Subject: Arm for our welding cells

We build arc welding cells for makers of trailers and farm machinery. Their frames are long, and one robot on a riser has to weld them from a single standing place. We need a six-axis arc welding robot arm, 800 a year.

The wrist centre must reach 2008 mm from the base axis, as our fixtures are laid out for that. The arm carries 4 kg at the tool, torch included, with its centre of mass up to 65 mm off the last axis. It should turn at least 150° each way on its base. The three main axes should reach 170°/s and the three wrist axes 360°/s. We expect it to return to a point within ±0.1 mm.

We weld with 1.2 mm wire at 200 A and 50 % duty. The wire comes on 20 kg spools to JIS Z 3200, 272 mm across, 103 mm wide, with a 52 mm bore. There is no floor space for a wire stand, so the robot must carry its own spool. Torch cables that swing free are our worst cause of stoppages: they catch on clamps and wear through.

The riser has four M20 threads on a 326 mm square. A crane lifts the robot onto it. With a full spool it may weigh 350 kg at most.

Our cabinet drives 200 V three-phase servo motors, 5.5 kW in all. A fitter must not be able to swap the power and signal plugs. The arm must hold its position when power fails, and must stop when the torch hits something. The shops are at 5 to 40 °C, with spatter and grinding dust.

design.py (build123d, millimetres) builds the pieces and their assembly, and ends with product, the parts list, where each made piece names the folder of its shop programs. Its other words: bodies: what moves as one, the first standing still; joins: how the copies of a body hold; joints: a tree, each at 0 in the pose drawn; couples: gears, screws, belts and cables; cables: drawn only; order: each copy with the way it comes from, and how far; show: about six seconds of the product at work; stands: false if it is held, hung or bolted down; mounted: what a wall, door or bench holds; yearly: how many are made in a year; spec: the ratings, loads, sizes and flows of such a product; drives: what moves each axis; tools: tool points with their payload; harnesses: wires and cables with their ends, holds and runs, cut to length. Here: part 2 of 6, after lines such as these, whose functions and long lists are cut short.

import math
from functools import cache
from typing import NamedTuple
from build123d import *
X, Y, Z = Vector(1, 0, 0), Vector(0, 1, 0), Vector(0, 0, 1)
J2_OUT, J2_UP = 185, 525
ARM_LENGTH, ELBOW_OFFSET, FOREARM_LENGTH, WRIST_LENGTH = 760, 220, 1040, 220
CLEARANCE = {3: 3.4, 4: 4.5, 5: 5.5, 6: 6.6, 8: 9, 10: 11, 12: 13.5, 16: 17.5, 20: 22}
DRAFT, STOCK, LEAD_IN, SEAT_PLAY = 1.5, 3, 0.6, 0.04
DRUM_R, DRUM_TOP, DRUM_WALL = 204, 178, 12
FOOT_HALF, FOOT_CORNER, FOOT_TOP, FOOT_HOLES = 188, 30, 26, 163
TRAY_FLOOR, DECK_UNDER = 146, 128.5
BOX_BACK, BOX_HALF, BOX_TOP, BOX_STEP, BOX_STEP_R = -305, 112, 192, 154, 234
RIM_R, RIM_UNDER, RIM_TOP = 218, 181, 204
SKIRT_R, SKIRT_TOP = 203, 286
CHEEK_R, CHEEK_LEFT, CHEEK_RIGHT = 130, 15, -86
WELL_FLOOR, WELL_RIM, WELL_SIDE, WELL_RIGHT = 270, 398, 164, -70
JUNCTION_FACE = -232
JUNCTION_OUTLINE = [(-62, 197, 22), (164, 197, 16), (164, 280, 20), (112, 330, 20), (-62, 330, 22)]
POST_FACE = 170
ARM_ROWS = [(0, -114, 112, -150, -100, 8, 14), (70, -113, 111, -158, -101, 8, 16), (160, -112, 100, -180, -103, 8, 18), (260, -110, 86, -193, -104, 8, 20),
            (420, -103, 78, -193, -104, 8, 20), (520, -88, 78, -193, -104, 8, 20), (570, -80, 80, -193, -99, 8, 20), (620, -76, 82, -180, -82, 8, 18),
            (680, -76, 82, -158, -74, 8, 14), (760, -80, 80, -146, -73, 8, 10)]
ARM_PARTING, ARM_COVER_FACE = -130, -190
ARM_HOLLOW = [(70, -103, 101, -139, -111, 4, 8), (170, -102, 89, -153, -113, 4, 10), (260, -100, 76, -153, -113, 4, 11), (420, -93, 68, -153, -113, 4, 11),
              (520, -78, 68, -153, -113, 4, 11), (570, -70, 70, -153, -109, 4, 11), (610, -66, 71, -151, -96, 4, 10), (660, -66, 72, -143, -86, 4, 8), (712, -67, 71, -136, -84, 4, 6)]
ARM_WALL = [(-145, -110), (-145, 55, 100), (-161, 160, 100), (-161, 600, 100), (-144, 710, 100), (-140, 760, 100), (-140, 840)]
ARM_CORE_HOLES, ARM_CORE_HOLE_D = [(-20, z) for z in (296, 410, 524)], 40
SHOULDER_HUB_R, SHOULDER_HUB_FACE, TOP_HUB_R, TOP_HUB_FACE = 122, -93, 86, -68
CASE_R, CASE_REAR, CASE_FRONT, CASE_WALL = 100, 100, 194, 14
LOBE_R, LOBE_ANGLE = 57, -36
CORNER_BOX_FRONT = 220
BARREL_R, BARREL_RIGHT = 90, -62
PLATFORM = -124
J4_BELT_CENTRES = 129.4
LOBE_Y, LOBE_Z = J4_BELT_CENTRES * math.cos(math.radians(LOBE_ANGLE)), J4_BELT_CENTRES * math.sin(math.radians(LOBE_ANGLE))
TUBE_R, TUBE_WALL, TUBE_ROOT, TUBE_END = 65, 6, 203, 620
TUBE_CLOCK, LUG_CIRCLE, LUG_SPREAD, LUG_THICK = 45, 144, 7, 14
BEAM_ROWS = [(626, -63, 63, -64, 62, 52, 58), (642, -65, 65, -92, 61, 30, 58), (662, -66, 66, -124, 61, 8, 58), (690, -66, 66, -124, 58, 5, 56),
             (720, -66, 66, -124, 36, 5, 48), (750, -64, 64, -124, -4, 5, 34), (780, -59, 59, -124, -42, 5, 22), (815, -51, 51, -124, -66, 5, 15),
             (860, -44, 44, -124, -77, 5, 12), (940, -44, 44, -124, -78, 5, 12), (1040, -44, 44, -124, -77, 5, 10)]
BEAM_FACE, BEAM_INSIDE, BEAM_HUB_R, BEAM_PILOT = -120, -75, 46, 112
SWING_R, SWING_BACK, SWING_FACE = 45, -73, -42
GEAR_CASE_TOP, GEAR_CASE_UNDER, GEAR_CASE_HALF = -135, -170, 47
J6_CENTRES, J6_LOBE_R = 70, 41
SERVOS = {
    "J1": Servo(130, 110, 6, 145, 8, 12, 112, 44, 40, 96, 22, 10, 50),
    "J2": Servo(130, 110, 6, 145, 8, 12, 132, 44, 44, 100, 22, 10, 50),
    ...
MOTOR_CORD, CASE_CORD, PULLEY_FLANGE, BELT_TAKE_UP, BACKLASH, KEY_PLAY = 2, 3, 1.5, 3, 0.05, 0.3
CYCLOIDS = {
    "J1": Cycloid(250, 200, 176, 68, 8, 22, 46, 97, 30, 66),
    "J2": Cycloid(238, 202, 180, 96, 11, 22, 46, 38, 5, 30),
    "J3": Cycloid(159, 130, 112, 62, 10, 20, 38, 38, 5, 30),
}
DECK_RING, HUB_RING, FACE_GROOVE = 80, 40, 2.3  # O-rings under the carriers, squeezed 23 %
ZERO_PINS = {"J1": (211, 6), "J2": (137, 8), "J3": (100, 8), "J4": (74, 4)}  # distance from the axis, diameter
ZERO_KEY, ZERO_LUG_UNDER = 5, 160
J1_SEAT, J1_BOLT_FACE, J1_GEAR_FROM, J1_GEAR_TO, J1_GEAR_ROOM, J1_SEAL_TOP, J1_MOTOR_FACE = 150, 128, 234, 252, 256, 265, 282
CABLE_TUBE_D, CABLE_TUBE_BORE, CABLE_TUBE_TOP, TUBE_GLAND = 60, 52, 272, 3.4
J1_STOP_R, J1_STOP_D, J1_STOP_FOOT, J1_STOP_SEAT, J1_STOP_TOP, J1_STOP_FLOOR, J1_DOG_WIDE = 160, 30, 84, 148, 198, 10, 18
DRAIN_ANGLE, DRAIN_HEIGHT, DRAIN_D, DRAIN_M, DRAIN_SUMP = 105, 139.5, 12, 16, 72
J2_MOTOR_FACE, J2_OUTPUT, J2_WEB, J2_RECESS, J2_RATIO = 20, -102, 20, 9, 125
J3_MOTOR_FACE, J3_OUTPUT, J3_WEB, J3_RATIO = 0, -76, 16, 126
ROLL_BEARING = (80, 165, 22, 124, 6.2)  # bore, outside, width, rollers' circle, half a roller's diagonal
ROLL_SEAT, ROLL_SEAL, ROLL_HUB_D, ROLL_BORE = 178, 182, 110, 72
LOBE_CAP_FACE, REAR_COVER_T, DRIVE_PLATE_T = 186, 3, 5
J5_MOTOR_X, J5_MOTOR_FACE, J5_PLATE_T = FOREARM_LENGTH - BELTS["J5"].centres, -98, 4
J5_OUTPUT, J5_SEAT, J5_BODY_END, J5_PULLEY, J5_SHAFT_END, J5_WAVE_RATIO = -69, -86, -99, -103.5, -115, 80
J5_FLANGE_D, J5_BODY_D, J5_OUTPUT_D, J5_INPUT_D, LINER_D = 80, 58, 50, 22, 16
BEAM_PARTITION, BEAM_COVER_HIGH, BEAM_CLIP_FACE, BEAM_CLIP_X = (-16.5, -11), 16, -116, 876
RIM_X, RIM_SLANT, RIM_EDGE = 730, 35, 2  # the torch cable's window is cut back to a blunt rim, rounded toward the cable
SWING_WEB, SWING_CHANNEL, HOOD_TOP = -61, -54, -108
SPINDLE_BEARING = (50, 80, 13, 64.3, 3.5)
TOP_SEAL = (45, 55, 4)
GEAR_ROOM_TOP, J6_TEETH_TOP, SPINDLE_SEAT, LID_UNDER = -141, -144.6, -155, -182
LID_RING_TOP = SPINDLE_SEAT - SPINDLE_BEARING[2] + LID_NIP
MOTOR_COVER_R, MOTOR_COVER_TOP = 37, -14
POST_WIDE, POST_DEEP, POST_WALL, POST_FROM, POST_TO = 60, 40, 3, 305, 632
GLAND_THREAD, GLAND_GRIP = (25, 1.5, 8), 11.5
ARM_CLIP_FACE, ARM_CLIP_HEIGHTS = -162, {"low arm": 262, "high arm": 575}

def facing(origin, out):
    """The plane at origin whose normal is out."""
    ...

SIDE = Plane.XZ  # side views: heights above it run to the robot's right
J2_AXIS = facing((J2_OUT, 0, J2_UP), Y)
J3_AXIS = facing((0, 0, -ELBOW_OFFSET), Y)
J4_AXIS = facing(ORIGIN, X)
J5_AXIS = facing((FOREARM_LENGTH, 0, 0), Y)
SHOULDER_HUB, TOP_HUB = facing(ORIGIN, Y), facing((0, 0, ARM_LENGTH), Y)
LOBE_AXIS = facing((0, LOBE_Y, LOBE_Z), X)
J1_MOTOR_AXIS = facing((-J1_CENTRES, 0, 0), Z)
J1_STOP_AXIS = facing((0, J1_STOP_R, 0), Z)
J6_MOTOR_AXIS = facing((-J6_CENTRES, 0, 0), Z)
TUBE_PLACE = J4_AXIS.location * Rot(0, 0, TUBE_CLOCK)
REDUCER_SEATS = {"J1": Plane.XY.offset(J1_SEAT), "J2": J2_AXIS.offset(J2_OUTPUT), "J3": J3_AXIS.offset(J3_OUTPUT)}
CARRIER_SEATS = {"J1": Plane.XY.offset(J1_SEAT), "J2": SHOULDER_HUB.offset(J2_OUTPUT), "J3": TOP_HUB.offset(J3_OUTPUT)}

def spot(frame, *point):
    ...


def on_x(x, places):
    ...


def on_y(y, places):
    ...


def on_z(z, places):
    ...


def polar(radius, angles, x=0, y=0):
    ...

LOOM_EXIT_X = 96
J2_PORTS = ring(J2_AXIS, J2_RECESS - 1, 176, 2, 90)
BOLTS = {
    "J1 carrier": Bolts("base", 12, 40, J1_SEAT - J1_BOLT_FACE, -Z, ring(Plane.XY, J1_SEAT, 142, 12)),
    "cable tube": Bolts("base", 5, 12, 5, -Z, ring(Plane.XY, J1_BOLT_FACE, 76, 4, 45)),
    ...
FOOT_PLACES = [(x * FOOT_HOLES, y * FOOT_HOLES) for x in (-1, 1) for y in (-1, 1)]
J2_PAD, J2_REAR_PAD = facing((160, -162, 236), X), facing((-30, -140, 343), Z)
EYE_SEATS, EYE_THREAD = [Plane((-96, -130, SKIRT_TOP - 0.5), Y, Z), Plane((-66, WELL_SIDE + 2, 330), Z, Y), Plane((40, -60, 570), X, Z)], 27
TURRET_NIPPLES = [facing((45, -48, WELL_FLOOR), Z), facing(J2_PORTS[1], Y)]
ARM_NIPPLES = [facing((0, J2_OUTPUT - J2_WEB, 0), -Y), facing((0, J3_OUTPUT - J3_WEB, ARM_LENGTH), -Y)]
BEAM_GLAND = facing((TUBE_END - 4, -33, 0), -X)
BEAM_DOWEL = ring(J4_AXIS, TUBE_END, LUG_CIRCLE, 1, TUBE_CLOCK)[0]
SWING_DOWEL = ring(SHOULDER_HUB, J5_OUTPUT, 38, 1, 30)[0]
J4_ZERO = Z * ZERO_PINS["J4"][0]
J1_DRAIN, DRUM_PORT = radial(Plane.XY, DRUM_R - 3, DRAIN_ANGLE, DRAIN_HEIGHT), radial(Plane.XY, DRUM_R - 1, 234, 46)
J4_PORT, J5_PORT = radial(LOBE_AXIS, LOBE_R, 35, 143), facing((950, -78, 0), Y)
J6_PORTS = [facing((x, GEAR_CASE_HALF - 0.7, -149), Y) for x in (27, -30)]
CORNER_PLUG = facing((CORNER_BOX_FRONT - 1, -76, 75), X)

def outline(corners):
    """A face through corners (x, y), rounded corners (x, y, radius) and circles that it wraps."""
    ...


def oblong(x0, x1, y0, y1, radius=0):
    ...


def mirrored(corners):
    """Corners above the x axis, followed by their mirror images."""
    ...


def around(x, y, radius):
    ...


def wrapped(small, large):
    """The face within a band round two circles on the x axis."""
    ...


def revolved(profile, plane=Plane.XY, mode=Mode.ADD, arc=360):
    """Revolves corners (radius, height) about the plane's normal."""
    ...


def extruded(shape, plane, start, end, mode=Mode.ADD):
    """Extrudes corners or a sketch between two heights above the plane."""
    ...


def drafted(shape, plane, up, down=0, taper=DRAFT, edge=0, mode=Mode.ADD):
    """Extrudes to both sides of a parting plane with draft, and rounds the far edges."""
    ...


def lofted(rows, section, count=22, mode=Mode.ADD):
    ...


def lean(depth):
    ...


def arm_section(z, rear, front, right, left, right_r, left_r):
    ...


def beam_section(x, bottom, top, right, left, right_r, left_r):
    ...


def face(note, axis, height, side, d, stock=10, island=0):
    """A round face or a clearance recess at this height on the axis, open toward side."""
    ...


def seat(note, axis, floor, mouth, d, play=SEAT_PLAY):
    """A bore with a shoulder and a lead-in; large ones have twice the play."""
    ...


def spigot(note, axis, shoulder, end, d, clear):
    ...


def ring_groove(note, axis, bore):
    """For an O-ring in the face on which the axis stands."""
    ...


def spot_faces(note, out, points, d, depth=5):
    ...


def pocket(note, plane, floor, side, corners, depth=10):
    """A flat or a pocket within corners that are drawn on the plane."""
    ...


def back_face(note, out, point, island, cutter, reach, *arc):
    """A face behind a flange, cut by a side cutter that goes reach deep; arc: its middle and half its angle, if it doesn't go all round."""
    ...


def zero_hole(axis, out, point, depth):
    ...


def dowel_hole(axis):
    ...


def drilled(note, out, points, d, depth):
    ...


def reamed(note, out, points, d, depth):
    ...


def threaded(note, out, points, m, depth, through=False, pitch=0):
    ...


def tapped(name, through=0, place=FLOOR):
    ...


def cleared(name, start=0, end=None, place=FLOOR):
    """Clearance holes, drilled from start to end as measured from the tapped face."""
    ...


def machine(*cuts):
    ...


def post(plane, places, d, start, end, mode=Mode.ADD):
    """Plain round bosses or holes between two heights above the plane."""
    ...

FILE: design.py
def flat_places(name, plane):
    return [tuple(plane.to_local_coords(p))[:2] for p in BOLTS[name].points]


# ---- Castings as they leave the mould, before cores and machining

J1_STOP_BOSS = oblong(-40, 40, J1_STOP_R - 33, DRUM_R - 9, 6)
J2_MOTOR_PAD = oblong(-71, 71, -71, 71, 16)


@cache
def base_outside():
    with BuildPart() as base:
        drafted(oblong(BOX_BACK - STOCK - 3, -140, -BOX_HALF, BOX_HALF, 10), Plane.XY.offset(-STOCK), BOX_TOP + STOCK, taper=1, edge=4)  # connector box
        revolved([(0, BOX_STEP), (BOX_STEP_R - 2, BOX_STEP, 8), (BOX_STEP_R, BOX_TOP + 5), (0, BOX_TOP + 5)], mode=Mode.SUBTRACT)  # room for the turret's rim
        revolved([(0, -STOCK), (DRUM_R, -STOCK), (DRUM_R - 4, DRUM_TOP + STOCK), (DRUM_R - 4 - DRUM_WALL, DRUM_TOP + STOCK),
                  (DRUM_R - 6 - DRUM_WALL, TRAY_FLOOR, 6), (99, TRAY_FLOOR, 4), (97, TRAY_FLOOR + 11), (0, TRAY_FLOOR + 11)])  # drum and reducer boss
        drafted(oblong(-FOOT_HALF, FOOT_HALF, -FOOT_HALF, FOOT_HALF, FOOT_CORNER), Plane.XY.offset(-STOCK), FOOT_TOP + 2 + STOCK, taper=3, edge=4)  # feet
        drafted(J1_STOP_BOSS, Plane.XY.offset(TRAY_FLOOR - 2), J1_STOP_SEAT - TRAY_FLOOR + 4, taper=3)
        drafted(oblong(-14, 14, -ZERO_PINS["J1"][0] - 10, 10 - DRUM_R, 5), Plane.XY.offset(ZERO_LUG_UNDER), DRUM_TOP + 2 - ZERO_LUG_UNDER)  # lug for the zeroing pin
        drafted(oblong(94, DRUM_R - 8, -14, 14), Plane.XY.rotated((0, 0, DRAIN_ANGLE)).offset(TRAY_FLOOR - 2), 8, taper=10)  # rib over the drain
    return base.part


@cache
def turret_outside():
    with BuildPart() as turret:
        drafted([(172, 208), around(J2_OUT, J2_UP, CHEEK_R), (20, WELL_RIM + 6, 60),
                 (-70, 372, 200), (-200, 300), (-200, 208)], SIDE, -CHEEK_RIGHT + STOCK + 3, WELL_SIDE + 10)  # cheek and well
        extruded([(CHEEK_LEFT, 700), (CHEEK_LEFT, WELL_RIM + 22, 75), (200, WELL_RIM - 12), (200, 700)], Plane.YZ, -250, 350, Mode.SUBTRACT)  # sweep under the motor
        extruded([(330, CHEEK_RIGHT - STOCK), (330, 72), (252, 102, 300), (45, WELL_SIDE, 120), (-95, WELL_SIDE, 70), (-187.5, 76, 32), (-190, 0),
                  (-187, CHEEK_RIGHT - STOCK, 28)], Plane.XY, 150, 700, Mode.INTERSECT)  # plan
        revolved([(0, RIM_UNDER - STOCK - 4), (RIM_R, RIM_UNDER - STOCK + 1), (RIM_R, RIM_TOP, 5), (SKIRT_R + 6, RIM_TOP + 2, 3), (SKIRT_R + 5, 220, 3), (SKIRT_R, 222, 2),
                  (SKIRT_R - 2, SKIRT_TOP, 14), (0, SKIRT_TOP + 12)])  # skirt and rim
        drafted(JUNCTION_OUTLINE, SIDE.offset(60), -JUNCTION_FACE + STOCK - 60, taper=1)  # junction box
        drafted(J2_MOTOR_PAD, J2_AXIS, J2_MOTOR_FACE + STOCK)  # pad of the J2 motor
        drafted(oblong(-36, 40, 272, 388, 10), SIDE.offset(-130), 0, POST_FACE + STOCK - 130)  # pad of the spool post
        revolved([(0, -12), (21, -12), (20, STOCK), (0, STOCK)], EYE_SEATS[1])  # boss of the left eye bolt
        drafted([(18, EYE_SEATS[2].origin.Z + 5, 4), (18, 528, 12), (75, 498), (75, EYE_SEATS[2].origin.Z + 5)], SIDE, 83, 6, edge=2)  # boss of the upper eye bolt
        drafted(oblong(190, 232, 278, 318, 5), SIDE, 36, 28, edge=3)  # accessory pad
        drafted(oblong(J2_OUT - 16, J2_OUT + 16, 640, 673, 4), SIDE, 76, edge=3)  # boss for the zeroing pin
        drafted(oblong(-54, -6, 318, J2_REAR_PAD.origin.Z + 4, 6), SIDE.offset(80), 86, edge=3)  # boss of the rear J2 pad
        drafted(oblong(2, 62, 197, 221, 4), SIDE.offset(-180), 0, 35, edge=2)  # pads on the rim
        drafted(oblong(-158, -136, 197, 234, 4), SIDE.offset(-115), 0, 45, edge=2)
        drafted(oblong(188, 210, 378, 394, 5), SIDE.offset(-111), 0, 17, edge=3)  # lug under the motor's leads
        drafted(oblong(300, 318, 487, 499, 3), SIDE, 4, CHEEK_LEFT - 1, edge=2)  # pad for the J2 home mark
    return turret.part


@cache
def arm_outside():
    with BuildPart() as arm:
        lofted(ARM_ROWS, arm_section)
        for hub, r, face, back in ((SHOULDER_HUB, SHOULDER_HUB_R, SHOULDER_HUB_FACE, -148), (TOP_HUB, TOP_HUB_R, TOP_HUB_FACE, -144)):
            revolved([(0, face + STOCK), (r - lean(face - ARM_PARTING), face + STOCK), (r, ARM_PARTING), (r - 1, back, 8), (0, back)], hub)
        parting = SIDE.offset(-ARM_PARTING)
        drafted([(70, 215), (118, 268, 6), (118, 300, 4), (70, 306)], parting, 40, 16, edge=3)  # boss for the J2 stop
        drafted([(60, 495), (98, 545, 6), (98, 566, 4), (60, 570)], parting, 14, 18, edge=3)  # front lug
        drafted([(-60, 560), (-60, 624), (-166, 606, 4)], parting, 8, 22, edge=3)  # rear lug
        drafted([around(0, ZERO_PINS["J2"][0], 11), around(0, 105, 15)], SIDE.offset(110), 0, 110 + SHOULDER_HUB_FACE + STOCK)  # bosses for the zeroing pins
        drafted([around(ZERO_PINS["J3"][0], ARM_LENGTH, 11), around(70, ARM_LENGTH, 16)], parting, 6, TOP_HUB_FACE + STOCK - ARM_PARTING - 1)
    return arm.part


def roll_case_sketch(inset=0):
    """The roll case seen from the front: bearing housing, belt lobe and cable corner."""
    with BuildSketch() as case:
        Circle(CASE_R - inset)
        with Locations((LOBE_Y, LOBE_Z)):
            Circle(LOBE_R - inset)
        add(outline([(0, LOBE_Z - LOBE_R - 3 + inset), (LOBE_Y, LOBE_Z - LOBE_R + 0.1 + inset), (LOBE_Y, LOBE_Z + LOBE_R - 0.1 - inset), (0, -8 - inset),
                     (-32 + inset, -60), (-32 + inset, LOBE_Z - LOBE_R - 1 + inset, 8)]))
        add(outline(oblong(70, 112, -46 + inset, 46 - inset)), rotation=LOBE_ANGLE)  # blend over the belt's spans
        add(outline([(-CASE_R + 0.5 + inset, 10), (0, 10), (0, CASE_R - 0.5 - inset), (-CASE_R + 0.5 + inset, CASE_R - 3 - inset, 8)]))
    return case.sketch


@cache
def elbow_outside():
    with BuildPart() as elbow:
        extruded(roll_case_sketch(), Plane.YZ, CASE_REAR - 10, CASE_FRONT + 10)
        extruded([(CASE_REAR - 5.5, 0), (CASE_REAR - 3, -110), (CASE_FRONT + 2, -110), (CASE_FRONT + 4.5, 0), (CASE_FRONT + 2.5, 102, 6), (CASE_FRONT - 6, 112, 10),
                  (CASE_FRONT - 8, 156, 10), (CASE_FRONT - 24, 170), (CASE_REAR - 2, 170)], Plane.XY, -200, 200, Mode.INTERSECT)  # plan
        drafted(oblong(150, CORNER_BOX_FRONT, 54, CASE_R - 4, 8), SIDE.offset(56), CASE_R - 57, edge=5)  # cable corner, kept inside the lower arm's path
        revolved([(0, STOCK), (BARREL_R, STOCK), (BARREL_R + 0.1, 0), (BARREL_R - lean(BARREL_RIGHT), BARREL_RIGHT - STOCK), (0, BARREL_RIGHT - STOCK)], J3_AXIS)
        drafted([(-62, PLATFORM + STOCK, 6), (-62, -200), (52, -284), (186, -140, 20), (186, -100), (106, -100), (106, PLATFORM + STOCK)], SIDE, 30, 2)  # neck and platform
        drafted(oblong(164, CASE_FRONT - 4, -132, -30, 8), SIDE.offset(20), 66, edge=6)  # stiffening web
        drafted([around(ZERO_PINS["J3"][0], -ELBOW_OFFSET, 11), around(76, -ELBOW_OFFSET, 15)], SIDE, STOCK - BARREL_RIGHT - 1)  # boss for the zeroing pin
    return elbow.part


def lug_flange(start, end, webs=False):
    """The flange between tube and beam, with four lugs, an ear between the right-hand two, and drafted faces."""
    parting = Plane.XZ.rotated((0, 0, -TUBE_CLOCK * webs))
    with BuildPart() as flange:
        with BuildSketch(Plane.XY.offset(start - 5)):
            Circle(TUBE_R + 3)
            with PolarLocations(0, 4):
                add(outline(mirrored([(LUG_CIRCLE / 2 + 8, 15, 7), (40, 30)])))
            add(outline([(0, 0), (0, LUG_CIRCLE / 2 + 7.5), (-LUG_CIRCLE / 2 - 5.5, LUG_CIRCLE / 2 + 7.5, 30), (-LUG_CIRCLE / 2 - 7.5, 0)]))
            if webs:  # flat sides between the lugs
                add(outline(mirrored([(TUBE_R + 3.2, 0), (TUBE_R + 1.4, 46), (-TUBE_R - 1.4, 46), (-TUBE_R - 3.2, 0)])), rotation=-TUBE_CLOCK)
        extrude(amount=end - start + 10)
        drafted(oblong(-120, 120, start - 3, end + 3), parting, 90, 90, taper=2, mode=Mode.INTERSECT)
    return flange.part


@cache
def tube_outside():
    """The tube lies along z; its ribs and lugs stand on x and y."""
    with BuildPart() as tube:
        revolved([(0, 170), (58, 170), (59, TUBE_ROOT - STOCK - 1), (78, TUBE_ROOT - STOCK), (78, TUBE_ROOT + 12, 5), (70, TUBE_ROOT + 20, 12), (TUBE_R, 320, 300),
                  (TUBE_R, TUBE_END - 8), (0, TUBE_END - 8)])
        for turn in range(0, 360, 90):  # ribs
            foot = Rot(0, 0, turn) * Pos(60, 0, TUBE_ROOT + 5) * Rot(0, -9, 0)
            revolved([(0, 0), (22, 1, 6), (21, 60, 200), (10, 105), (0, 106)], Plane(foot))
        add(lug_flange(TUBE_END - LUG_THICK - 2, TUBE_END + 2))
    return tube.part


@cache
def beam_outside():
    with BuildPart() as beam:
        lofted(BEAM_ROWS, beam_section, 30)
        add(TUBE_PLACE * lug_flange(TUBE_END - 5, TUBE_END + LUG_THICK - 1, True))
        extruded(mirrored([(-60, 49), (-109, 0, 30)]), Plane.YZ, TUBE_END + 5, TUBE_END + 42)  # runs the ear into the shoulder
        revolved([(0, BEAM_INSIDE + STOCK + 1), (BEAM_HUB_R, BEAM_INSIDE + 2), (BEAM_HUB_R, BEAM_FACE - 1), (0, BEAM_FACE - 2.5)], J5_AXIS)
    return beam.part


def gear_case_outline():
    return mirrored([(GEAR_CASE_HALF, GEAR_CASE_HALF - 1, 16), (0, GEAR_CASE_HALF), (-J6_CENTRES - J6_LOBE_R, J6_LOBE_R + 1, 30)])


@cache
def swing_outside():
    with BuildPart() as case:
        extruded(gear_case_outline(), Plane.XY, GEAR_CASE_UNDER - 8, GEAR_CASE_TOP + 8)
        drafted(oblong(-70, 70, GEAR_CASE_UNDER - 5, GEAR_CASE_TOP + 5), Plane.YZ, 50, 115, mode=Mode.INTERSECT)
    with BuildPart() as swing:
        extruded([(-SWING_R + 2, GEAR_CASE_UNDER - STOCK), (SWING_R - 2, GEAR_CASE_UNDER - STOCK), (SWING_R - 2, -125, 100), (SWING_R - 6, -70, 150),
                  around(0, 0, SWING_R), (-SWING_R + 6, -70, 150), (-SWING_R + 2, -125, 100)], SIDE, 20, 90)
        drafted([(SWING_BACK - STOCK, 60), (SWING_BACK - STOCK, -50, 40), (-64, -90, 60), (-60, GEAR_CASE_UNDER - STOCK + 0.5, 12), (SWING_FACE + STOCK, GEAR_CASE_UNDER - STOCK + 0.5),
                 (SWING_FACE + STOCK, 60)], Plane.YZ, 50, 50, mode=Mode.INTERSECT)  # seen from the front
        add(case.part)
    return swing.part


# ---- Cores with their prints, and the machined castings


def core_boss(name, d, length):
    """Leaves a drafted boss, with stock on its face, under each of these screws."""
    for point in BOLTS[name].points:
        revolved([(0, 2), (d / 2, 2), (d / 2 + 2 * lean(length), -length), (0, -length)], facing(point, BOLTS[name].out), Mode.SUBTRACT)


@cache
def base_cores():
    inside = DRUM_R - DRUM_WALL - 2
    with BuildPart() as core:
        revolved([(0, -40), (167, -40), (170, -STOCK), (169, 22, 4), (inside, 30, 6), (inside - 2, DECK_UNDER, 8), (91, DECK_UNDER, 4), (86, J1_BOLT_FACE - STOCK),
                  (26, J1_BOLT_FACE - STOCK), (24, 180), (0, 180)])
        extruded(oblong(-BOX_HALF + 13, BOX_HALF - 13, 22, BOX_STEP - 10, 8), Plane.YZ, BOX_BACK + 14, -156)
        extruded(oblong(-BOX_HALF + 14, BOX_HALF - 14, 100, BOX_TOP - 12, 8), Plane.YZ, BOX_BACK + 14, -BOX_STEP_R - 12)
        extruded(oblong(-83, 83, 23, 158, 8), Plane.YZ, BOX_BACK - 20, BOX_BACK + 20)  # window
        drafted(oblong(BOX_BACK - 45, BOX_BACK - 1, -88, 88, 6), Plane.XY.offset(-STOCK), 165, taper=1)  # its print
        core_boss("base clip", 22, 80)
        core_boss("earth", 18, 40)
        drafted(J1_STOP_BOSS, Plane.XY.offset(DECK_UNDER + 1), 0, DECK_UNDER + 3 - J1_STOP_FOOT + J1_STOP_FLOOR, taper=2, edge=3, mode=Mode.SUBTRACT)
        for turn in (45, 135, 225, 315):  # ribs under the deck
            extruded([(92, 140), (92, 122), (inside + 5, 70), (inside + 5, 140)], Plane.XZ.rotated((0, 0, turn)), -5, 5, Mode.SUBTRACT)
    with BuildPart() as under_lug:
        drafted(oblong(-30, 30, -DRUM_R - 46, 12 - DRUM_R, 4), Plane.XY.offset(-STOCK), ZERO_LUG_UNDER + STOCK + 2, 25)
        add(base_outside(), mode=Mode.SUBTRACT)
    return [core.part, under_lug.part]


BASE_CUTS = [
    pocket("mounting face", Plane.XY, 0, -1, oblong(-400, 300, -300, 300, 45), 5),
    pocket("locating face", Plane.XY, FOOT_TOP + 3, -1, oblong(104, 200, -220, 2 - FOOT_HALF, 11), 34),
    face("recess for the bottom cover", Plane.XY, 9, -1, 376),
    face("seat of the carrier screws", Plane.XY, J1_BOLT_FACE, -1, 176, 5),
    seat("gland of the tube's O-ring", Plane.XY, J1_BOLT_FACE + TUBE_GLAND, J1_BOLT_FACE, CABLE_TUBE_D + 2 * CASE_CORD - 1, 0),
    seat("bore for the cable tube", Plane.XY, J1_SEAT + 8, J1_BOLT_FACE + TUBE_GLAND, CABLE_TUBE_D),
    spot_faces("bare seats of the earth lugs", -Z, BOLTS["earth"].points, 26),
    spot_faces("seats of the harness clip", -Z, BOLTS["base clip"].points, 24),
    spot_faces("seat of the J1 stop's screw", -Z, BOLTS["J1 stop"].heads(), 16),
    cleared("J1 stop", J1_STOP_FLOOR, 0),
    cleared("J1 carrier", J1_SEAT - J1_BOLT_FACE, -8),
    drilled("anchor holes for M20", -Z, on_z(0, FOOT_PLACES), CLEARANCE[20], FOOT_TOP + 4),
    tapped("cable tube"), tapped("bottom cover"), tapped("base clip"), tapped("earth"),
    face("top of the drum", Plane.XY, DRUM_TOP, 1, 450, 5, 350),
    face("top of the reducer boss", Plane.XY, J1_SEAT + 4, 1, 210, 5),
    seat("seat of the J1 carrier", Plane.XY, J1_SEAT, J1_SEAT + 4, CYCLOIDS["J1"].output),
    face("sump for the old grease", Plane.XY, DRAIN_HEIGHT, 1, DRAIN_SUMP, J1_SEAT - DRAIN_HEIGHT + 1),
    dowel_hole("J1"), zero_hole("J1", Z, (0, -ZERO_PINS["J1"][0], DRUM_TOP), DRUM_TOP - ZERO_LUG_UNDER + 1),
    spot_faces("seats of the anchor bolts", Z, on_z(FOOT_TOP, FOOT_PLACES), 38),
    ring_groove("groove for the carrier's O-ring", CARRIER_SEATS["J1"], DECK_RING),
    face("mouth of the J1 stop's socket", J1_STOP_AXIS, J1_STOP_SEAT, 1, J1_STOP_D + 6, 4),
    seat("socket of the J1 stop", J1_STOP_AXIS, J1_STOP_FOOT, J1_STOP_SEAT, J1_STOP_D, 0),
    *(pocket("face of the connector box", Plane.XY, BOX_TOP / 2 - 1.5 - side / 2, side, oblong(BOX_BACK - 30, BOX_BACK, -135, 135, 11), 100) for side in (-1, 1)),
]
FOOT_TOOLING = drilled("tooling holes", Z, on_z(FOOT_TOP + 2, [(x, y) for x in (-132, 132) for y in (-174, 174)]), 6, FOOT_TOP + 8)
DECK_TOOLING = drilled("tooling holes", Z, on_z(TRAY_FLOOR, polar(150, (0, 60, 120, 240, 300))), 6, 20)
BASE_SIDE_HOLES = [tapped("connector plate"), threaded("J1 drain plug", J1_DRAIN.z_dir, [J1_DRAIN.origin], DRAIN_M, DRAIN_M + 4),
                   threaded("drain of the drum", DRUM_PORT.z_dir, [DRUM_PORT.origin], DRAIN_M, DRUM_WALL + 2, True), tapped("frame earth", 12),
                   drilled("J1 drain, from under the reducer", J1_DRAIN.z_dir, [J1_DRAIN.offset(-DRAIN_M).origin], DRAIN_D, DRUM_R - CABLE_TUBE_D / 2 - 2 - DRAIN_M)]


def make_base():
    with BuildPart() as base:
        add(base_outside())
        add(base_cores(), mode=Mode.SUBTRACT)
        machine(FOOT_TOOLING, DECK_TOOLING, *BASE_CUTS, *BASE_SIDE_HOLES)
    return base.part


@cache
def turret_cores():
    j1, j2 = CYCLOIDS["J1"], CYCLOIDS["J2"]
    with BuildPart() as under:  # reducer room and the hollow of the skirt
        revolved([(0, 140), (194, 146), (196, RIM_UNDER - 2), (j1.flange / 2 + 3, RIM_UNDER - 2), (j1.flange / 2 + 3, 193), (j1.body / 2 - STOCK, 193), (j1.body / 2 - STOCK, 217),
                  (85, 217), (85, J1_GEAR_ROOM - STOCK), (28, J1_GEAR_ROOM - STOCK), (28, WELL_FLOOR + 1), (0, WELL_FLOOR + 1)])
        revolved([(140, 170), (191, 170), (189, WELL_FLOOR - 12, 10), (142, WELL_FLOOR - 12, 10)], Plane.XY.rotated((0, 0, -25)), arc=269)
        revolved([(141, 170), (190, 170), (189, J1_STOP_TOP + 4, 5), (142, J1_STOP_TOP + 4, 5)])  # way for the stop pin
        drafted(oblong(-J1_DOG_WIDE / 2, J1_DOG_WIDE / 2, -195, -135), Plane.XY.offset(J1_STOP_TOP + 5), 0, J1_STOP_TOP + 7 - RIM_UNDER, taper=1, mode=Mode.SUBTRACT)  # its dog
    with BuildPart() as well:
        extruded([(181, WELL_FLOOR, 8), (298, 500), (-200, 500), (-200, WELL_FLOOR)], SIDE, -160, 80)
        extruded([(330, WELL_RIGHT), (330, 60), (250, 90, 290), (45, WELL_SIDE - 12, 108), (-90, WELL_SIDE - 12, 58), (-175.5, 70, 20), (-178, 0), (-175.5, WELL_RIGHT, 14)],
                 Plane.XY, 150, 700, Mode.INTERSECT)
        extruded([(-90, 494), (0, 497), (170, 492), (170, 520), (-90, 520)], Plane.YZ, -250, 350, Mode.SUBTRACT)
        revolved([(0, J2_RECESS), (107, J2_RECESS), (109, CHEEK_LEFT), (107, 60), (0, 60)], J2_AXIS)  # recess round the motor
        revolved(oblong(0, CHEEK_R - 6, -100, J2_RECESS), J2_AXIS, Mode.SUBTRACT)  # reducer barrel
        drafted(J2_MOTOR_PAD, J2_AXIS, J2_MOTOR_FACE + STOCK, mode=Mode.SUBTRACT)  # motor pads
        extruded(oblong(-90, 64, -90, 66, 14), J1_MOTOR_AXIS, 250, J1_MOTOR_FACE + STOCK, Mode.SUBTRACT)
        core_boss("well clip", 20, 40)
        revolved([(0, -EYE_THREAD), (17, -EYE_THREAD, 3), (20, 0), (0, 0)], EYE_SEATS[1], Mode.SUBTRACT)
    with BuildPart() as barrel:
        revolved([(0, J2_MOTOR_FACE + STOCK + 1), (52, J2_MOTOR_FACE + STOCK + 1), (52, -7), (j2.body / 2 - STOCK, -7), (j2.body / 2 - STOCK, -59), (j2.flange / 2 - 2, -59),
                  (j2.flange / 2 - 2, -88), (j2.flange / 2 - 4, -130), (0, -130)], J2_AXIS)
    with BuildPart() as junction:
        drafted([(-46, 213, 10), (148, 213, 8), (148, 273, 12), (105, 314, 12), (-46, 314, 10)], SIDE.offset(-JUNCTION_FACE), 45, 146, taper=1)
        post(Plane.XY, [(0, 0)], j1.flange, 200, 320, Mode.SUBTRACT)
        extruded(oblong(-40, 112, WELL_FLOOR + 2, 311, 8), SIDE, 84, 150)
        extruded(oblong(LOOM_EXIT_X - 26, LOOM_EXIT_X + 24, WELL_FLOOR + 1, 312, 16), SIDE, -WELL_RIGHT - 1, 152)  # way for the loom
    return [under.part, well.part, barrel.part, junction.part]


TURRET_TOOLING = drilled("tooling holes", -Z, on_z(WELL_FLOOR - 12, polar(162, (14, 30, 46, 122, 134))), 6, 14)
TURRET_CUTS = [
    face("underside", Plane.XY, RIM_UNDER, -1, 600),
    face("room for the J1 flange", REDUCER_SEATS["J1"], CYCLOIDS["J1"].flange_to, -1, 262, 16),
    seat("seat of the J1 case", REDUCER_SEATS["J1"], CYCLOIDS["J1"].length + 2, CYCLOIDS["J1"].flange_to, CYCLOIDS["J1"].body),
    face("room for the centre gear", Plane.XY, J1_GEAR_ROOM, -1, 176, 40),
    seat("seat of the J1 seal", Plane.XY, J1_SEAL_TOP, J1_GEAR_ROOM, 80, 0),
    face("way for the cable tube", Plane.XY, WELL_FLOOR + 1, -1, CABLE_TUBE_D + 4),
    tapped("J1 case"), zero_hole("J1", -Z, (ZERO_PINS["J1"][0], 0, RIM_UNDER), 10),
    threaded("J1 grease ports", -Z, on_z(J1_GEAR_ROOM, [(p.X, p.Y) for p in (TURRET_NIPPLES[0].origin, *BOLTS["J1 outlet"].points)]), 6, WELL_FLOOR - J1_GEAR_ROOM, True),
    face("right face of the cheek", J2_AXIS, CHEEK_RIGHT, -1, 2 * CHEEK_R + 2),
    face("room for the J2 flange", REDUCER_SEATS["J2"], CYCLOIDS["J2"].flange_to, -1, CYCLOIDS["J2"].flange + 2, 32),
    seat("seat of the J2 case", REDUCER_SEATS["J2"], CYCLOIDS["J2"].length + 2, CYCLOIDS["J2"].flange_to, CYCLOIDS["J2"].body),
    pocket("face of the junction box", SIDE, -JUNCTION_FACE, 1, oblong(-150, 250, 110, 420, 45)),
    pocket("notch for the loom", SIDE, 176, 1, oblong(LOOM_EXIT_X - 24, LOOM_EXIT_X + 24, 285, 350, 12), 58),
    pocket("seat of the J2 pad", SIDE, 140, 1, oblong(J2_PAD.origin.X, 190, 200, 272, 11), 96),
    pocket("seat of the upper eye bolt", SIDE, 40, 1, oblong(0, 69, EYE_SEATS[2].origin.Z, 594, 11), 52),
    tapped("J2 case"), tapped("junction cover"),
    pocket("seat of the J2 motor", J2_AXIS, J2_MOTOR_FACE, 1, oblong(-76, 76, -76, 76, 14), 5),
    seat("pilot of the J2 motor", J2_AXIS, -8, J2_MOTOR_FACE, SERVOS["J2"].pilot),
    pocket("seat of the spool post", SIDE, -POST_FACE, -1, oblong(-44, 48, POST_FROM - 4, 396, 11), 5),
    spot_faces("seats of the J2 grease ports", Y, J2_PORTS, 16),
    spot_faces("seat of the left eye bolt", Y, [EYE_SEATS[1].origin], 44),
    tapped("J2 motor"), tapped("post", 19), zero_hole("J2", Y, (J2_OUT, 0, J2_UP + ZERO_PINS["J2"][0]), 77),
    threaded("J2 grease ports", Y, J2_PORTS, 6, 12, True),
    threaded("left eye bolt", Y, [EYE_SEATS[1].origin], 16, EYE_THREAD + 1, True),
    pocket("seat of the J1 motor", J1_MOTOR_AXIS, J1_MOTOR_FACE, 1, oblong(-66.5, 70, -67, 68, 13), 5),
    seat("pilot of the J1 motor", J1_MOTOR_AXIS, J1_MOTOR_FACE - 8, J1_MOTOR_FACE, SERVOS["J1"].pilot),
    face("room for the J1 pinion", J1_MOTOR_AXIS, 218, 1, 58, 58),
    spot_faces("seats of the harness clip", Z, BOLTS["well clip"].points, 26),
    spot_faces("seat of the right eye bolt", Z, [EYE_SEATS[0].origin], 38, 7),
    spot_faces("seat of the J1 grease outlet", Z, BOLTS["J1 outlet"].points, 16),
    spot_faces("seat of the rear J2 pad", Z, [J2_REAR_PAD.origin], 42),
    tapped("J1 motor"), tapped("well clip"), threaded("rear J2 pad", Z, [J2_REAR_PAD.origin], 8, 14),
    threaded("right eye bolt", Z, [EYE_SEATS[0].origin], 16, EYE_THREAD + 1, True),
]
TURRET_FRONT_HOLES = [threaded("accessory holes", X, on_x(232, [(-22, 294), (14, 294)]), 8, 12), threaded("J2 pad", X, [J2_PAD.origin], 8, 14, True),
                      threaded("upper eye bolt", Z, [EYE_SEATS[2].origin], 16, EYE_THREAD + 3)]


def make_turret():
    with BuildPart() as turret:
        add(turret_outside())
        for core in turret_cores():
            add(core, mode=Mode.SUBTRACT)
        machine(TURRET_TOOLING, *TURRET_CUTS, *TURRET_FRONT_HOLES)
    return turret.part


ARM_BOSSES = ("low arm clip", "high arm clip", "arm earth")


@cache
def arm_cores():
    with BuildPart() as hollow:
        lofted(ARM_HOLLOW, arm_section)
        post(SIDE, [(0, 0)], 212, 60, 170, Mode.SUBTRACT)  # walls round the hubs
        post(SIDE, [(0, ARM_LENGTH)], 148, 60, 170, Mode.SUBTRACT)
        post(SIDE, [(p.X, p.Z) for cut in ARM_SIDE_HOLES for p in cut.points], 18, 60, 170, Mode.SUBTRACT)  # pillars
        for x, z in ARM_CORE_HOLES:
            revolved([(0, 140), (ARM_CORE_HOLE_D / 2, 140), (ARM_CORE_HOLE_D / 2, 165), (ARM_CORE_HOLE_D / 2 - 3, 250), (0, 250)], facing((x, 0, z), -Y))
    with BuildPart() as channel:
        drafted([around(0, 0, 100), (89, 160, 300), (73, 262, 300), (66, 410, 500), around(0, ARM_LENGTH, 68), (-64, 640, 200), (-71, 545, 200), (-90, 420, 300), (-97, 270, 500)],
                SIDE.offset(145), 80, 10, taper=1)
        extruded([*ARM_WALL, (-60, 840), (-60, -110)], Plane.YZ, -130, 130, Mode.SUBTRACT)
        for hub, r, floor in ((SHOULDER_HUB, 96, J2_OUTPUT - J2_WEB - STOCK), (TOP_HUB, 64, J3_OUTPUT - J3_WEB - STOCK)):  # pockets for the carriers' screws
            revolved([(0, floor), (r - 1, floor, 4), (r + 1, -170), (0, -170)], hub)
        for name in ARM_BOSSES:
            core_boss(name, 18, 8)
    return [hollow.part, channel.part]


ARM_SIDE_HOLES = [threaded("accessory holes", Y, on_y(y, places), 8, 16) for y, places in ((-103, [(40, 213), (0, 211)]), (-99, [(24, 558)]), (-75, [(50, 650)]))]
ARM_TOOLING = [drilled("accessory holes, right through for the clamping screws", Y, cut.points, 6.8, min(80, cut.points[0].Y - ARM_CLIP_FACE)) for cut in ARM_SIDE_HOLES]

ARM_CUTS = [
    pocket("face for the cover", SIDE, -ARM_COVER_FACE, 1, oblong(-200, 180, 130, 680, 45)),
    face("seat of the J2 carrier screws", SHOULDER_HUB, J2_OUTPUT - J2_WEB, -1, 170, 5),
    face("seat of the J3 carrier screws", TOP_HUB, J3_OUTPUT - J3_WEB, -1, 110, 5),
    spot_faces("seats of the harness clips and the earth lug", -Y, [p for name in ARM_BOSSES for p in BOLTS[name].points], 22),
    tapped("arm cover"), *(tapped(name, 9) for name in ARM_BOSSES),
    threaded("J2 grease port", -Y, [ARM_NIPPLES[0].origin], 6, J2_WEB, True),
    threaded("J3 grease port", -Y, [ARM_NIPPLES[1].origin], 6, J3_WEB, True),
    face("shoulder hub", SHOULDER_HUB, SHOULDER_HUB_FACE, 1, 400, 5),
    pocket("place of the gate", SIDE, 1 - ARM_PARTING, -1, oblong(-50, 50, -SHOULDER_HUB_R - 30, 1.5 - SHOULDER_HUB_R, 11), 40),
    face("top hub", TOP_HUB, TOP_HUB_FACE, 1, 330, 5),
    seat("seat of the J2 carrier", SHOULDER_HUB, J2_OUTPUT, SHOULDER_HUB_FACE, CYCLOIDS["J2"].output),
    seat("seat of the J3 carrier", TOP_HUB, J3_OUTPUT, TOP_HUB_FACE, CYCLOIDS["J3"].output),
    *(ring_groove(f"groove for the {axis} hub's O-ring", CARRIER_SEATS[axis], HUB_RING) for axis in ("J2", "J3")),
    cleared("J2 carrier"), cleared("J3 carrier"), dowel_hole("J2"), dowel_hole("J3"),
    zero_hole("J2", Y, (0, SHOULDER_HUB_FACE, ZERO_PINS["J2"][0]), 11), zero_hole("J3", Y, (ZERO_PINS["J3"][0], TOP_HUB_FACE, ARM_LENGTH), 69),
]


def make_lower_arm():
    with BuildPart() as arm:
        add(arm_outside())
        add(arm_cores(), mode=Mode.SUBTRACT)
        machine(*ARM_SIDE_HOLES, *ARM_TOOLING, *ARM_CUTS)
    return arm.part


@cache
def elbow_cores():
    j3, bearing_rear = CYCLOIDS["J3"], ROLL_SEAT - ROLL_BEARING[2]
    with BuildSketch() as belt_room:
        Circle(CASE_R - CASE_WALL)
        with Locations((LOBE_Y, LOBE_Z)):
            Circle(LOBE_R - CASE_WALL)
        add(wrapped(around(-J4_BELT_CENTRES, 0, 28), around(0, 0, 62)), rotation=LOBE_ANGLE + 180)
        add(outline(oblong(-84, -20, 24, 83, 14)))
    with BuildPart() as roll:
        extruded(belt_room.sketch, Plane.YZ, CASE_REAR - 8, bearing_rear - STOCK)
        revolved([(0, 56), (78, 60), (80, 150), (80, ROLL_SEAT - STOCK), (60, ROLL_SEAT - STOCK), (60, CASE_FRONT + 1.8), (CASE_R - 4, CASE_FRONT + 1.8),
                  (CASE_R - 2, 240), (0, 245)], J4_AXIS)
        drafted(oblong(CASE_FRONT + 1.8, CORNER_BOX_FRONT + 4, 40, CASE_R + 4), SIDE, 56, taper=0)
        extruded(oblong(12, 56, -124, -102, 8), Plane.YZ, CASE_REAR - 40, CASE_FRONT - 12)  # lightens the foot of the lobe
        revolved([(0, 58), (36, 60), (36, LOBE_CAP_FACE - 10, 6), (0, LOBE_CAP_FACE - 10)], LOBE_AXIS)
    with BuildPart() as barrel:
        revolved([(0, 35), (51, 35), (52, 0), (52, -15), (j3.body / 2 - STOCK, -15), (j3.body / 2 - STOCK, -41), (j3.flange / 2 - 2, -41), (j3.flange / 2 - 2, -64),
                  (j3.flange / 2 - 3.5, -100), (0, -100)], J3_AXIS)
    return [*roll.part.solids(), barrel.part]


ELBOW_TOOLING = [drilled("tooling hole", X, [Vector(*place)], 6, depth)
                 for *place, depth in ((*CORNER_PLUG.offset(2).origin, 71), (CASE_FRONT - 3, -74, -112, 29), (CASE_FRONT + 2, LOBE_Y, LOBE_Z, 22))]
ELBOW_CUTS = [
    face("right face of the barrel", J3_AXIS, BARREL_RIGHT, -1, 2 * ZERO_PINS["J3"][0] + 26, 5),
    face("room for the J3 flange", REDUCER_SEATS["J3"], CYCLOIDS["J3"].flange_to, -1, CYCLOIDS["J3"].flange + 2, 26),
    seat("seat of the J3 case", REDUCER_SEATS["J3"], CYCLOIDS["J3"].length + 2, CYCLOIDS["J3"].flange_to, CYCLOIDS["J3"].body),
    tapped("J3 case"), zero_hole("J3", -Y, (ZERO_PINS["J3"][0], BARREL_RIGHT, -ELBOW_OFFSET), 12),
    face("seat of the J3 motor", J3_AXIS, J3_MOTOR_FACE, 1, 2 * BARREL_R + 12, 24),
    seat("pilot of the J3 motor", J3_AXIS, -16, J3_MOTOR_FACE, SERVOS["J3"].pilot),
    tapped("J3 motor"),
    pocket("rear face", Plane.YZ, CASE_REAR, -1, [(-115, -104, 12), (38, -104, 2), (38, -148, 12), (178, -148, 12), (178, 115, 12), (-115, 115, 12)], 8),
    face("mouth of the roll bearing", J4_AXIS, ROLL_SEAT - ROLL_BEARING[2], -1, 169, 5),
    seat("seat of the roll bearing", J4_AXIS, ROLL_SEAT, ROLL_SEAT - ROLL_BEARING[2], ROLL_BEARING[1]),
    face("way for the forearm's hub", J4_AXIS, CASE_FRONT + 4, -1, 126, 22),
    spot_faces("seat of the J3 grease outlet", -X, BOLTS["J3 outlet"].points, 14),
    tapped("J3 outlet", 23), tapped("rear cover"), tapped("elbow clip"), tapped("drive plate"), tapped("eccentric"),
    face("seat of the seal ring", J4_AXIS, CASE_FRONT, 1, 193.2, 28),
    seat("seat of the roll seal", J4_AXIS, ROLL_SEAL, CASE_FRONT, 130, 0),
    face("seat of the lobe cap", LOBE_AXIS, LOBE_CAP_FACE, 1, 62, 14),
    face("hand hole", LOBE_AXIS, LOBE_CAP_FACE - 12, 1, 34, 13),
    threaded("roll bearing screws", X, [p + X * (CASE_FRONT - ROLL_SEAT) for p in BOLTS["roll bearing"].points], 5, CASE_FRONT - ROLL_SEAT, True),
    spot_faces("seat of the blanking plug", X, [CORNER_PLUG.origin], 22, 3),
    tapped("seal ring"), tapped("lobe cap", 10), zero_hole("J4", X, J4_ZERO + X * CASE_FRONT, 8),
    pocket("feeder platform", Plane.XY, PLATFORM, 1, oblong(-76, 76, -44, 16, 11), 5),
    tapped("bracket"),
]
ELBOW_SIDE_HOLES = [threaded("port for the belt gauge", J4_PORT.z_dir, [J4_PORT.origin], 6, CASE_WALL, True)]


def make_elbow_housing():
    with BuildPart() as elbow:
        add(elbow_outside())
        add(elbow_cores(), mode=Mode.SUBTRACT)
        machine(*ELBOW_TOOLING, *ELBOW_CUTS, *ELBOW_SIDE_HOLES)
    return elbow.part


@cache
def tube_cores():
    inside = TUBE_R - TUBE_WALL
    with BuildPart() as bore:
        revolved([(0, 128), (62, 130), (62, 171), (ROLL_BORE / 2 - STOCK, 171), (ROLL_BORE / 2 - STOCK, 200), (62, 214, 8), (62, 260, 200), (inside, 320, 200), (inside, TUBE_END - 26, 10), (52, TUBE_END - 14, 10),
                  (52, TUBE_END + 50), (0, TUBE_END + 53)])
    return [bore.part]


TUBE_CUTS = [
    face("front face", Plane.XY, TUBE_END, 1, 210, 8),
    seat("seat of the beam's pilot", Plane.XY, TUBE_END - 5, TUBE_END, BEAM_PILOT, 0.1),
    back_face("backs of lugs and ear", Z, Z * (TUBE_END - LUG_THICK), 2 * TUBE_R + 1, 100, 35),
    cleared("beam ear", place=TUBE_PLACE), tapped("beam lugs", LUG_THICK, TUBE_PLACE),
    reamed("dowel hole", Z, [spot(TUBE_PLACE.inverse(), BEAM_DOWEL)], 4.02, 7),
    face("root face", Plane.XY, ROLL_SEAT - 4, -1, 140, 6),
    face("way for the guide pipe", Plane.XY, 206, -1, ROLL_BORE, 34),
    spigot("pilot for the roll bearing", Plane.XY, ROLL_SEAT, ROLL_SEAT - 4, ROLL_BEARING[0] - 0.02, 140),
    spigot("seat of the seal's sleeve", Plane.XY, TUBE_ROOT, ROLL_SEAT, ROLL_HUB_D, 180),
    tapped("roll pulley", place=TUBE_PLACE), zero_hole("J4", -Z, spot(TUBE_PLACE.inverse(), J4_ZERO + X * TUBE_ROOT), 19),
]


def make_forearm_tube():
    with BuildPart() as tube:
        add(tube_outside())
        add(tube_cores(), mode=Mode.SUBTRACT)
        machine(*TUBE_CUTS)
    return tube.part


def beam_opening(inset):
    return mirrored([around(FOREARM_LENGTH, 0, BEAM_HUB_R - 1 - inset), (985, 43 - inset, 100), (850, 43 - inset, 150), (757, 65 - inset, 120), (661 + inset, 65 - inset, 20 - inset)])


@cache
def beam_cores():
    rim = Plane((RIM_X, 0, 0), z_dir=X.rotate(Axis.Z, RIM_SLANT))
    with BuildPart() as passage:  # for the torch cable
        revolved([(0, 670), (68, 670), (68, 800), (0, 803)], J4_AXIS)  # its mouth
        split(bisect_by=rim)
        revolved([(0, 570), (52, 573), (52, 650), (54, 680), (54, 790), (0, 790)], J4_AXIS)
        fillet(passage.faces().filter_by(rim)[0].inner_wires()[0].edges(), RIM_EDGE)
        extruded([(560, BEAM_PARTITION[1]), (810, BEAM_PARTITION[1]), (810, 90), (560, 90)], Plane.XY, -70, 70, Mode.INTERSECT)
    with BuildPart() as room:  # for the J5 motor and belt
        lofted([(640, -40, 40, -72, 40, 20, 30), (655, -54, 54, -100, 45, 12, 45), (672, -57, 57, -112, 48, 5, 48), (716, -57, 57, -112, 28, 5, 40), (746, -55, 55, -112, -10, 5, 27),
                (776, -50, 50, -112, -48, 5, 16), (812, -42, 42, -112, -73, 5, 9), (858, -35, 35, -112, -84, 5, 6), (940, -35, 35, -112, -85, 5, 6), (1024, -35, 35, -112, -85, 5, 6)], beam_section, 26)
        extruded(oblong(600, 900, BEAM_PARTITION[0], 80), Plane.XY, -70, 70, Mode.SUBTRACT)
        extruded(beam_opening(11), SIDE, -J5_BODY_END, 160)
        extruded([(-160, 0), (-157, 70), (-170, 70), (-170, -70), (-157, -70)], Plane.YZ, 600, 1100, Mode.SUBTRACT)
        revolved(oblong(0, BEAM_HUB_R - 2, J5_BODY_END, -60), J5_AXIS, Mode.SUBTRACT)  # reducer boss
        for side in (-1, 1):  # shelves for the motor plate
            extruded(oblong(J5_MOTOR_X - 29, J5_MOTOR_X + 29, side * 34, side * 70, 4), SIDE, -J5_MOTOR_FACE - 10, -J5_MOTOR_FACE + 2, Mode.SUBTRACT)
        extruded(oblong(BEAM_CLIP_X - 7, BEAM_CLIP_X + 7, -50, -21, 5), SIDE, 80, -BEAM_CLIP_FACE + 2, Mode.SUBTRACT)  # boss for the clip
    return [passage.part, room.part]


BEAM_CUTS = [
    pocket("face for the cover", SIDE, -BEAM_FACE, 1, oblong(570, 1180, -150, 150, 45)),
    pocket("seat of the motor plate", SIDE, -J5_MOTOR_FACE, 1, oblong(J5_MOTOR_X - 37, J5_MOTOR_X + 37, -51.5, 51.5, 7), 4),
    spot_faces("seat of the harness clip", -Y, BOLTS["beam clip"].points, 19, 4),
    tapped("J5 plate", 10), tapped("beam clip"), tapped("beam cover"),
    face("inner face of the hub", J5_AXIS, BEAM_INSIDE, 1, 110, 6),
    face("room for the J5 flange", J5_AXIS, J5_SEAT, 1, J5_FLANGE_D + 1, 12),
    seat("seat of the J5 reducer", J5_AXIS, J5_BODY_END - 1, J5_SEAT, J5_BODY_D),
    pocket("notch for the zeroing key", SIDE, 6 - BEAM_INSIDE, -1, oblong(FOREARM_LENGTH - ZERO_KEY / 2, FOREARM_LENGTH + ZERO_KEY / 2, SWING_R - 2, SWING_R + 8, 2), 7),
    tapped("J5 case"),
    face("end of the pilot", J4_AXIS, TUBE_END - 4, -1, 210, 8),
    spigot("pilot", J4_AXIS, TUBE_END, TUBE_END - 4, BEAM_PILOT, 210),
    back_face("backs of the left lugs", -X, X * (TUBE_END + BOLTS["beam lugs"].grip), 2 * TUBE_R + 3, 50, 15, Y, TUBE_CLOCK + 17),
    tapped("beam ear"), cleared("beam lugs"),
    threaded("cable gland", -X, [BEAM_GLAND.origin], GLAND_THREAD[0], 25, True, GLAND_THREAD[1]),
    reamed("dowel hole", -X, [BEAM_DOWEL], 4, 6),
]
BEAM_SIDE_HOLES = [threaded("port for the belt gauge", Y, [J5_PORT.origin], 6, 7, True), threaded("accessory hole", Z, [Vector(1004, -89, 44)], 5, 4)]


def make_forearm_beam():
    with BuildPart() as beam:
        add(beam_outside())
        for core in beam_cores():
            add(core, mode=Mode.SUBTRACT)
        machine(*BEAM_CUTS, *BEAM_SIDE_HOLES)
    return beam.part


@cache
def beam_cover_outside():
    with BuildPart() as cover:
        crown = [(-2, 0), (3, 0.2), (8, 0.9), (12, 3), (14.8, 6.4), (BEAM_COVER_HIGH, 11)]  # height, inset
        loft([SIDE.offset(height - BEAM_FACE) * outline(beam_opening(inset)) for height, inset in crown])
    return cover.part


@cache
def beam_cover_cores():
    with BuildPart() as core:
        extruded(beam_opening(11.5), SIDE, -BEAM_FACE - 14, BEAM_COVER_HIGH - 4 - BEAM_FACE)
        fillet(core.faces().sort_by(Axis.Y)[0].edges(), 3)
        for point in BOLTS["beam cover"].points:  # bosses
            inward = Vector(min(point.X, FOREARM_LENGTH), point.Y) - point
            post(facing(point + inward.normalized(), -Y), [(0, 0)], 19, -3, BEAM_COVER_HIGH, Mode.SUBTRACT)
    return [core.part]


BEAM_COVER_CUTS = [
    pocket("joint face", SIDE, -BEAM_FACE, -1, oblong(570, 1180, -150, 150, 45), 4),
    cleared("beam cover"),
    spot_faces("seats of the screws", -Y, BOLTS["beam cover"].heads(), 14, 12),
]


def make_beam_cover():
    with BuildPart() as cover:
        add(beam_cover_outside())
        add(beam_cover_cores(), mode=Mode.SUBTRACT)
        machine(*BEAM_COVER_CUTS)
    return cover.part


@cache
def swing_cores():
    with BuildPart() as core:
        for axis in (Plane.XY, J6_MOTOR_AXIS):
            revolved([(0, GEAR_CASE_UNDER - 40), (33, GEAR_CASE_UNDER - 40), (32, GEAR_ROOM_TOP - STOCK, 4), (0, GEAR_ROOM_TOP - STOCK)], axis)
        extruded(oblong(-J6_CENTRES, 0, -6, 6), Plane.XY, GEAR_CASE_UNDER - 40, GEAR_ROOM_TOP - STOCK - 5)
    return [core.part]


SWING_CUTS = [
    face("back of the hub", SHOULDER_HUB, SWING_BACK, -1, 170, 5),
    seat("seat of the J5 output", SHOULDER_HUB, J5_OUTPUT, SWING_BACK, J5_OUTPUT_D, 0.05),
    reamed("bore for the cable liner", -Y, [Y * J5_OUTPUT], LINER_D, 10),
    pocket("notch for the zeroing key", SIDE, -SWING_BACK - 6, 1, oblong(-ZERO_KEY / 2, ZERO_KEY / 2, SWING_R - 3, SWING_R + 8, 2), 7),
    cleared("J5 output"), reamed("dowel hole", -Y, [SWING_DOWEL], 4, SWING_WEB - J5_OUTPUT + 1),
    pocket("face of the arm and top of the gear case", SIDE, -SWING_FACE, -1, oblong(-135, 70, GEAR_CASE_TOP, 70, 11), 92),
    face("room for the output screws", SHOULDER_HUB, SWING_WEB, 1, 58, 20),
    pocket("cable channel", SIDE, -SWING_CHANNEL, -1, oblong(-17, 17, GEAR_CASE_TOP + 3, 0, 11), 13),
    tapped("swing cover"), tapped("swing clip"),
    pocket("joint face of the gear case", Plane.XY, GEAR_CASE_UNDER, -1, oblong(-200, 140, -150, 140, 45), 8),
    face("room for the J6 gear", Plane.XY, GEAR_ROOM_TOP, -1, 75.5, 30),
    face("room for the J6 pinion", J6_MOTOR_AXIS, GEAR_ROOM_TOP, -1, 72, 30),
    seat("seat of the spindle bearing", Plane.XY, SPINDLE_SEAT, GEAR_CASE_UNDER, SPINDLE_BEARING[1], 0.02),
    seat("seat of the upper seal", Plane.XY, GEAR_ROOM_TOP + TOP_SEAL[2], GEAR_ROOM_TOP, TOP_SEAL[1], 0),
    face("way for the spindle", Plane.XY, GEAR_CASE_TOP + 1, -1, TOP_SEAL[0] + 1, 8),
    seat("pilot of the J6 gearhead", J6_MOTOR_AXIS, GEAR_CASE_TOP + 1, GEAR_ROOM_TOP, SERVOS["J6"].pilot),
    cleared("J6 gearhead", GEAR_CASE_TOP - GEAR_ROOM_TOP, 0),
    cleared("motor cover", GEAR_CASE_TOP - GEAR_CASE_UNDER, 0),
    tapped("lid"),
]
SWING_TOP_HOLES = [tapped("hood"), threaded("grease plugs", Y, [p.origin for p in J6_PORTS], 6, 8), drilled("grease ways", Y, [p.origin for p in J6_PORTS], 4, 27)]


def make_swing_arm():
    with BuildPart() as swing:
        add(swing_outside())
        add(swing_cores(), mode=Mode.SUBTRACT)
        machine(*SWING_CUTS, *SWING_TOP_HOLES)
    return swing.part


@cache
def lid_outside():
    with BuildPart() as lid:
        drafted(gear_case_outline(), Plane.XY.offset(GEAR_CASE_UNDER + 4), 0, GEAR_CASE_UNDER - LID_UNDER + 6, edge=5)
    return lid.part


LID_CUTS = [
    pocket("outer face", Plane.XY, LID_UNDER, -1, oblong(-200, 140, -140, 140, 45), 4),
    seat("seat of the spindle seal", Plane.XY, LID_UNDER + 8, LID_UNDER, 80, 0),
    face("way for the spindle", Plane.XY, GEAR_CASE_UNDER + 3, -1, 70, 8),
    pocket("notch for the zeroing key", Plane.XY, LID_UNDER + 4, -1, oblong(42.5, 54, -ZERO_KEY / 2, ZERO_KEY / 2, 2), 5),
    *(spot_faces(f"seats of the {name} screws", -Z, BOLTS[name].heads(), 8, 6) for name in ("lid", "motor cover")),
    cleared("lid", 7, 0), cleared("motor cover", BOLTS["motor cover"].grip, BOLTS["motor cover"].grip - 7),
    pocket("top of the clamp ring", Plane.XY, LID_RING_TOP, 1, oblong(-200, 140, -140, 140, 45), 4),
    spigot("joint face and clamp ring", Plane.XY, GEAR_CASE_UNDER, LID_RING_TOP, SPINDLE_BEARING[1] - 0.04, 250),
]


def make_gear_case_lid():
    with BuildPart() as lid:
        add(lid_outside())
        machine(*LID_CUTS)
    return lid.part


@cache
def motor_cover_outside():
    foot = GEAR_CASE_TOP - 2
    with BuildPart() as cover:
        revolved([(0, foot), (MOTOR_COVER_R + 1, foot), (MOTOR_COVER_R - 1.2, MOTOR_COVER_TOP, 4), (0, MOTOR_COVER_TOP)], J6_MOTOR_AXIS)
        for x, y in flat_places("motor cover", Plane.XY):  # ears
            drafted([around(x, y, 6.5), around((x - J6_CENTRES) / 2, y / 2, 9)], Plane.XY.offset(foot), 17, taper=3)
    return cover.part
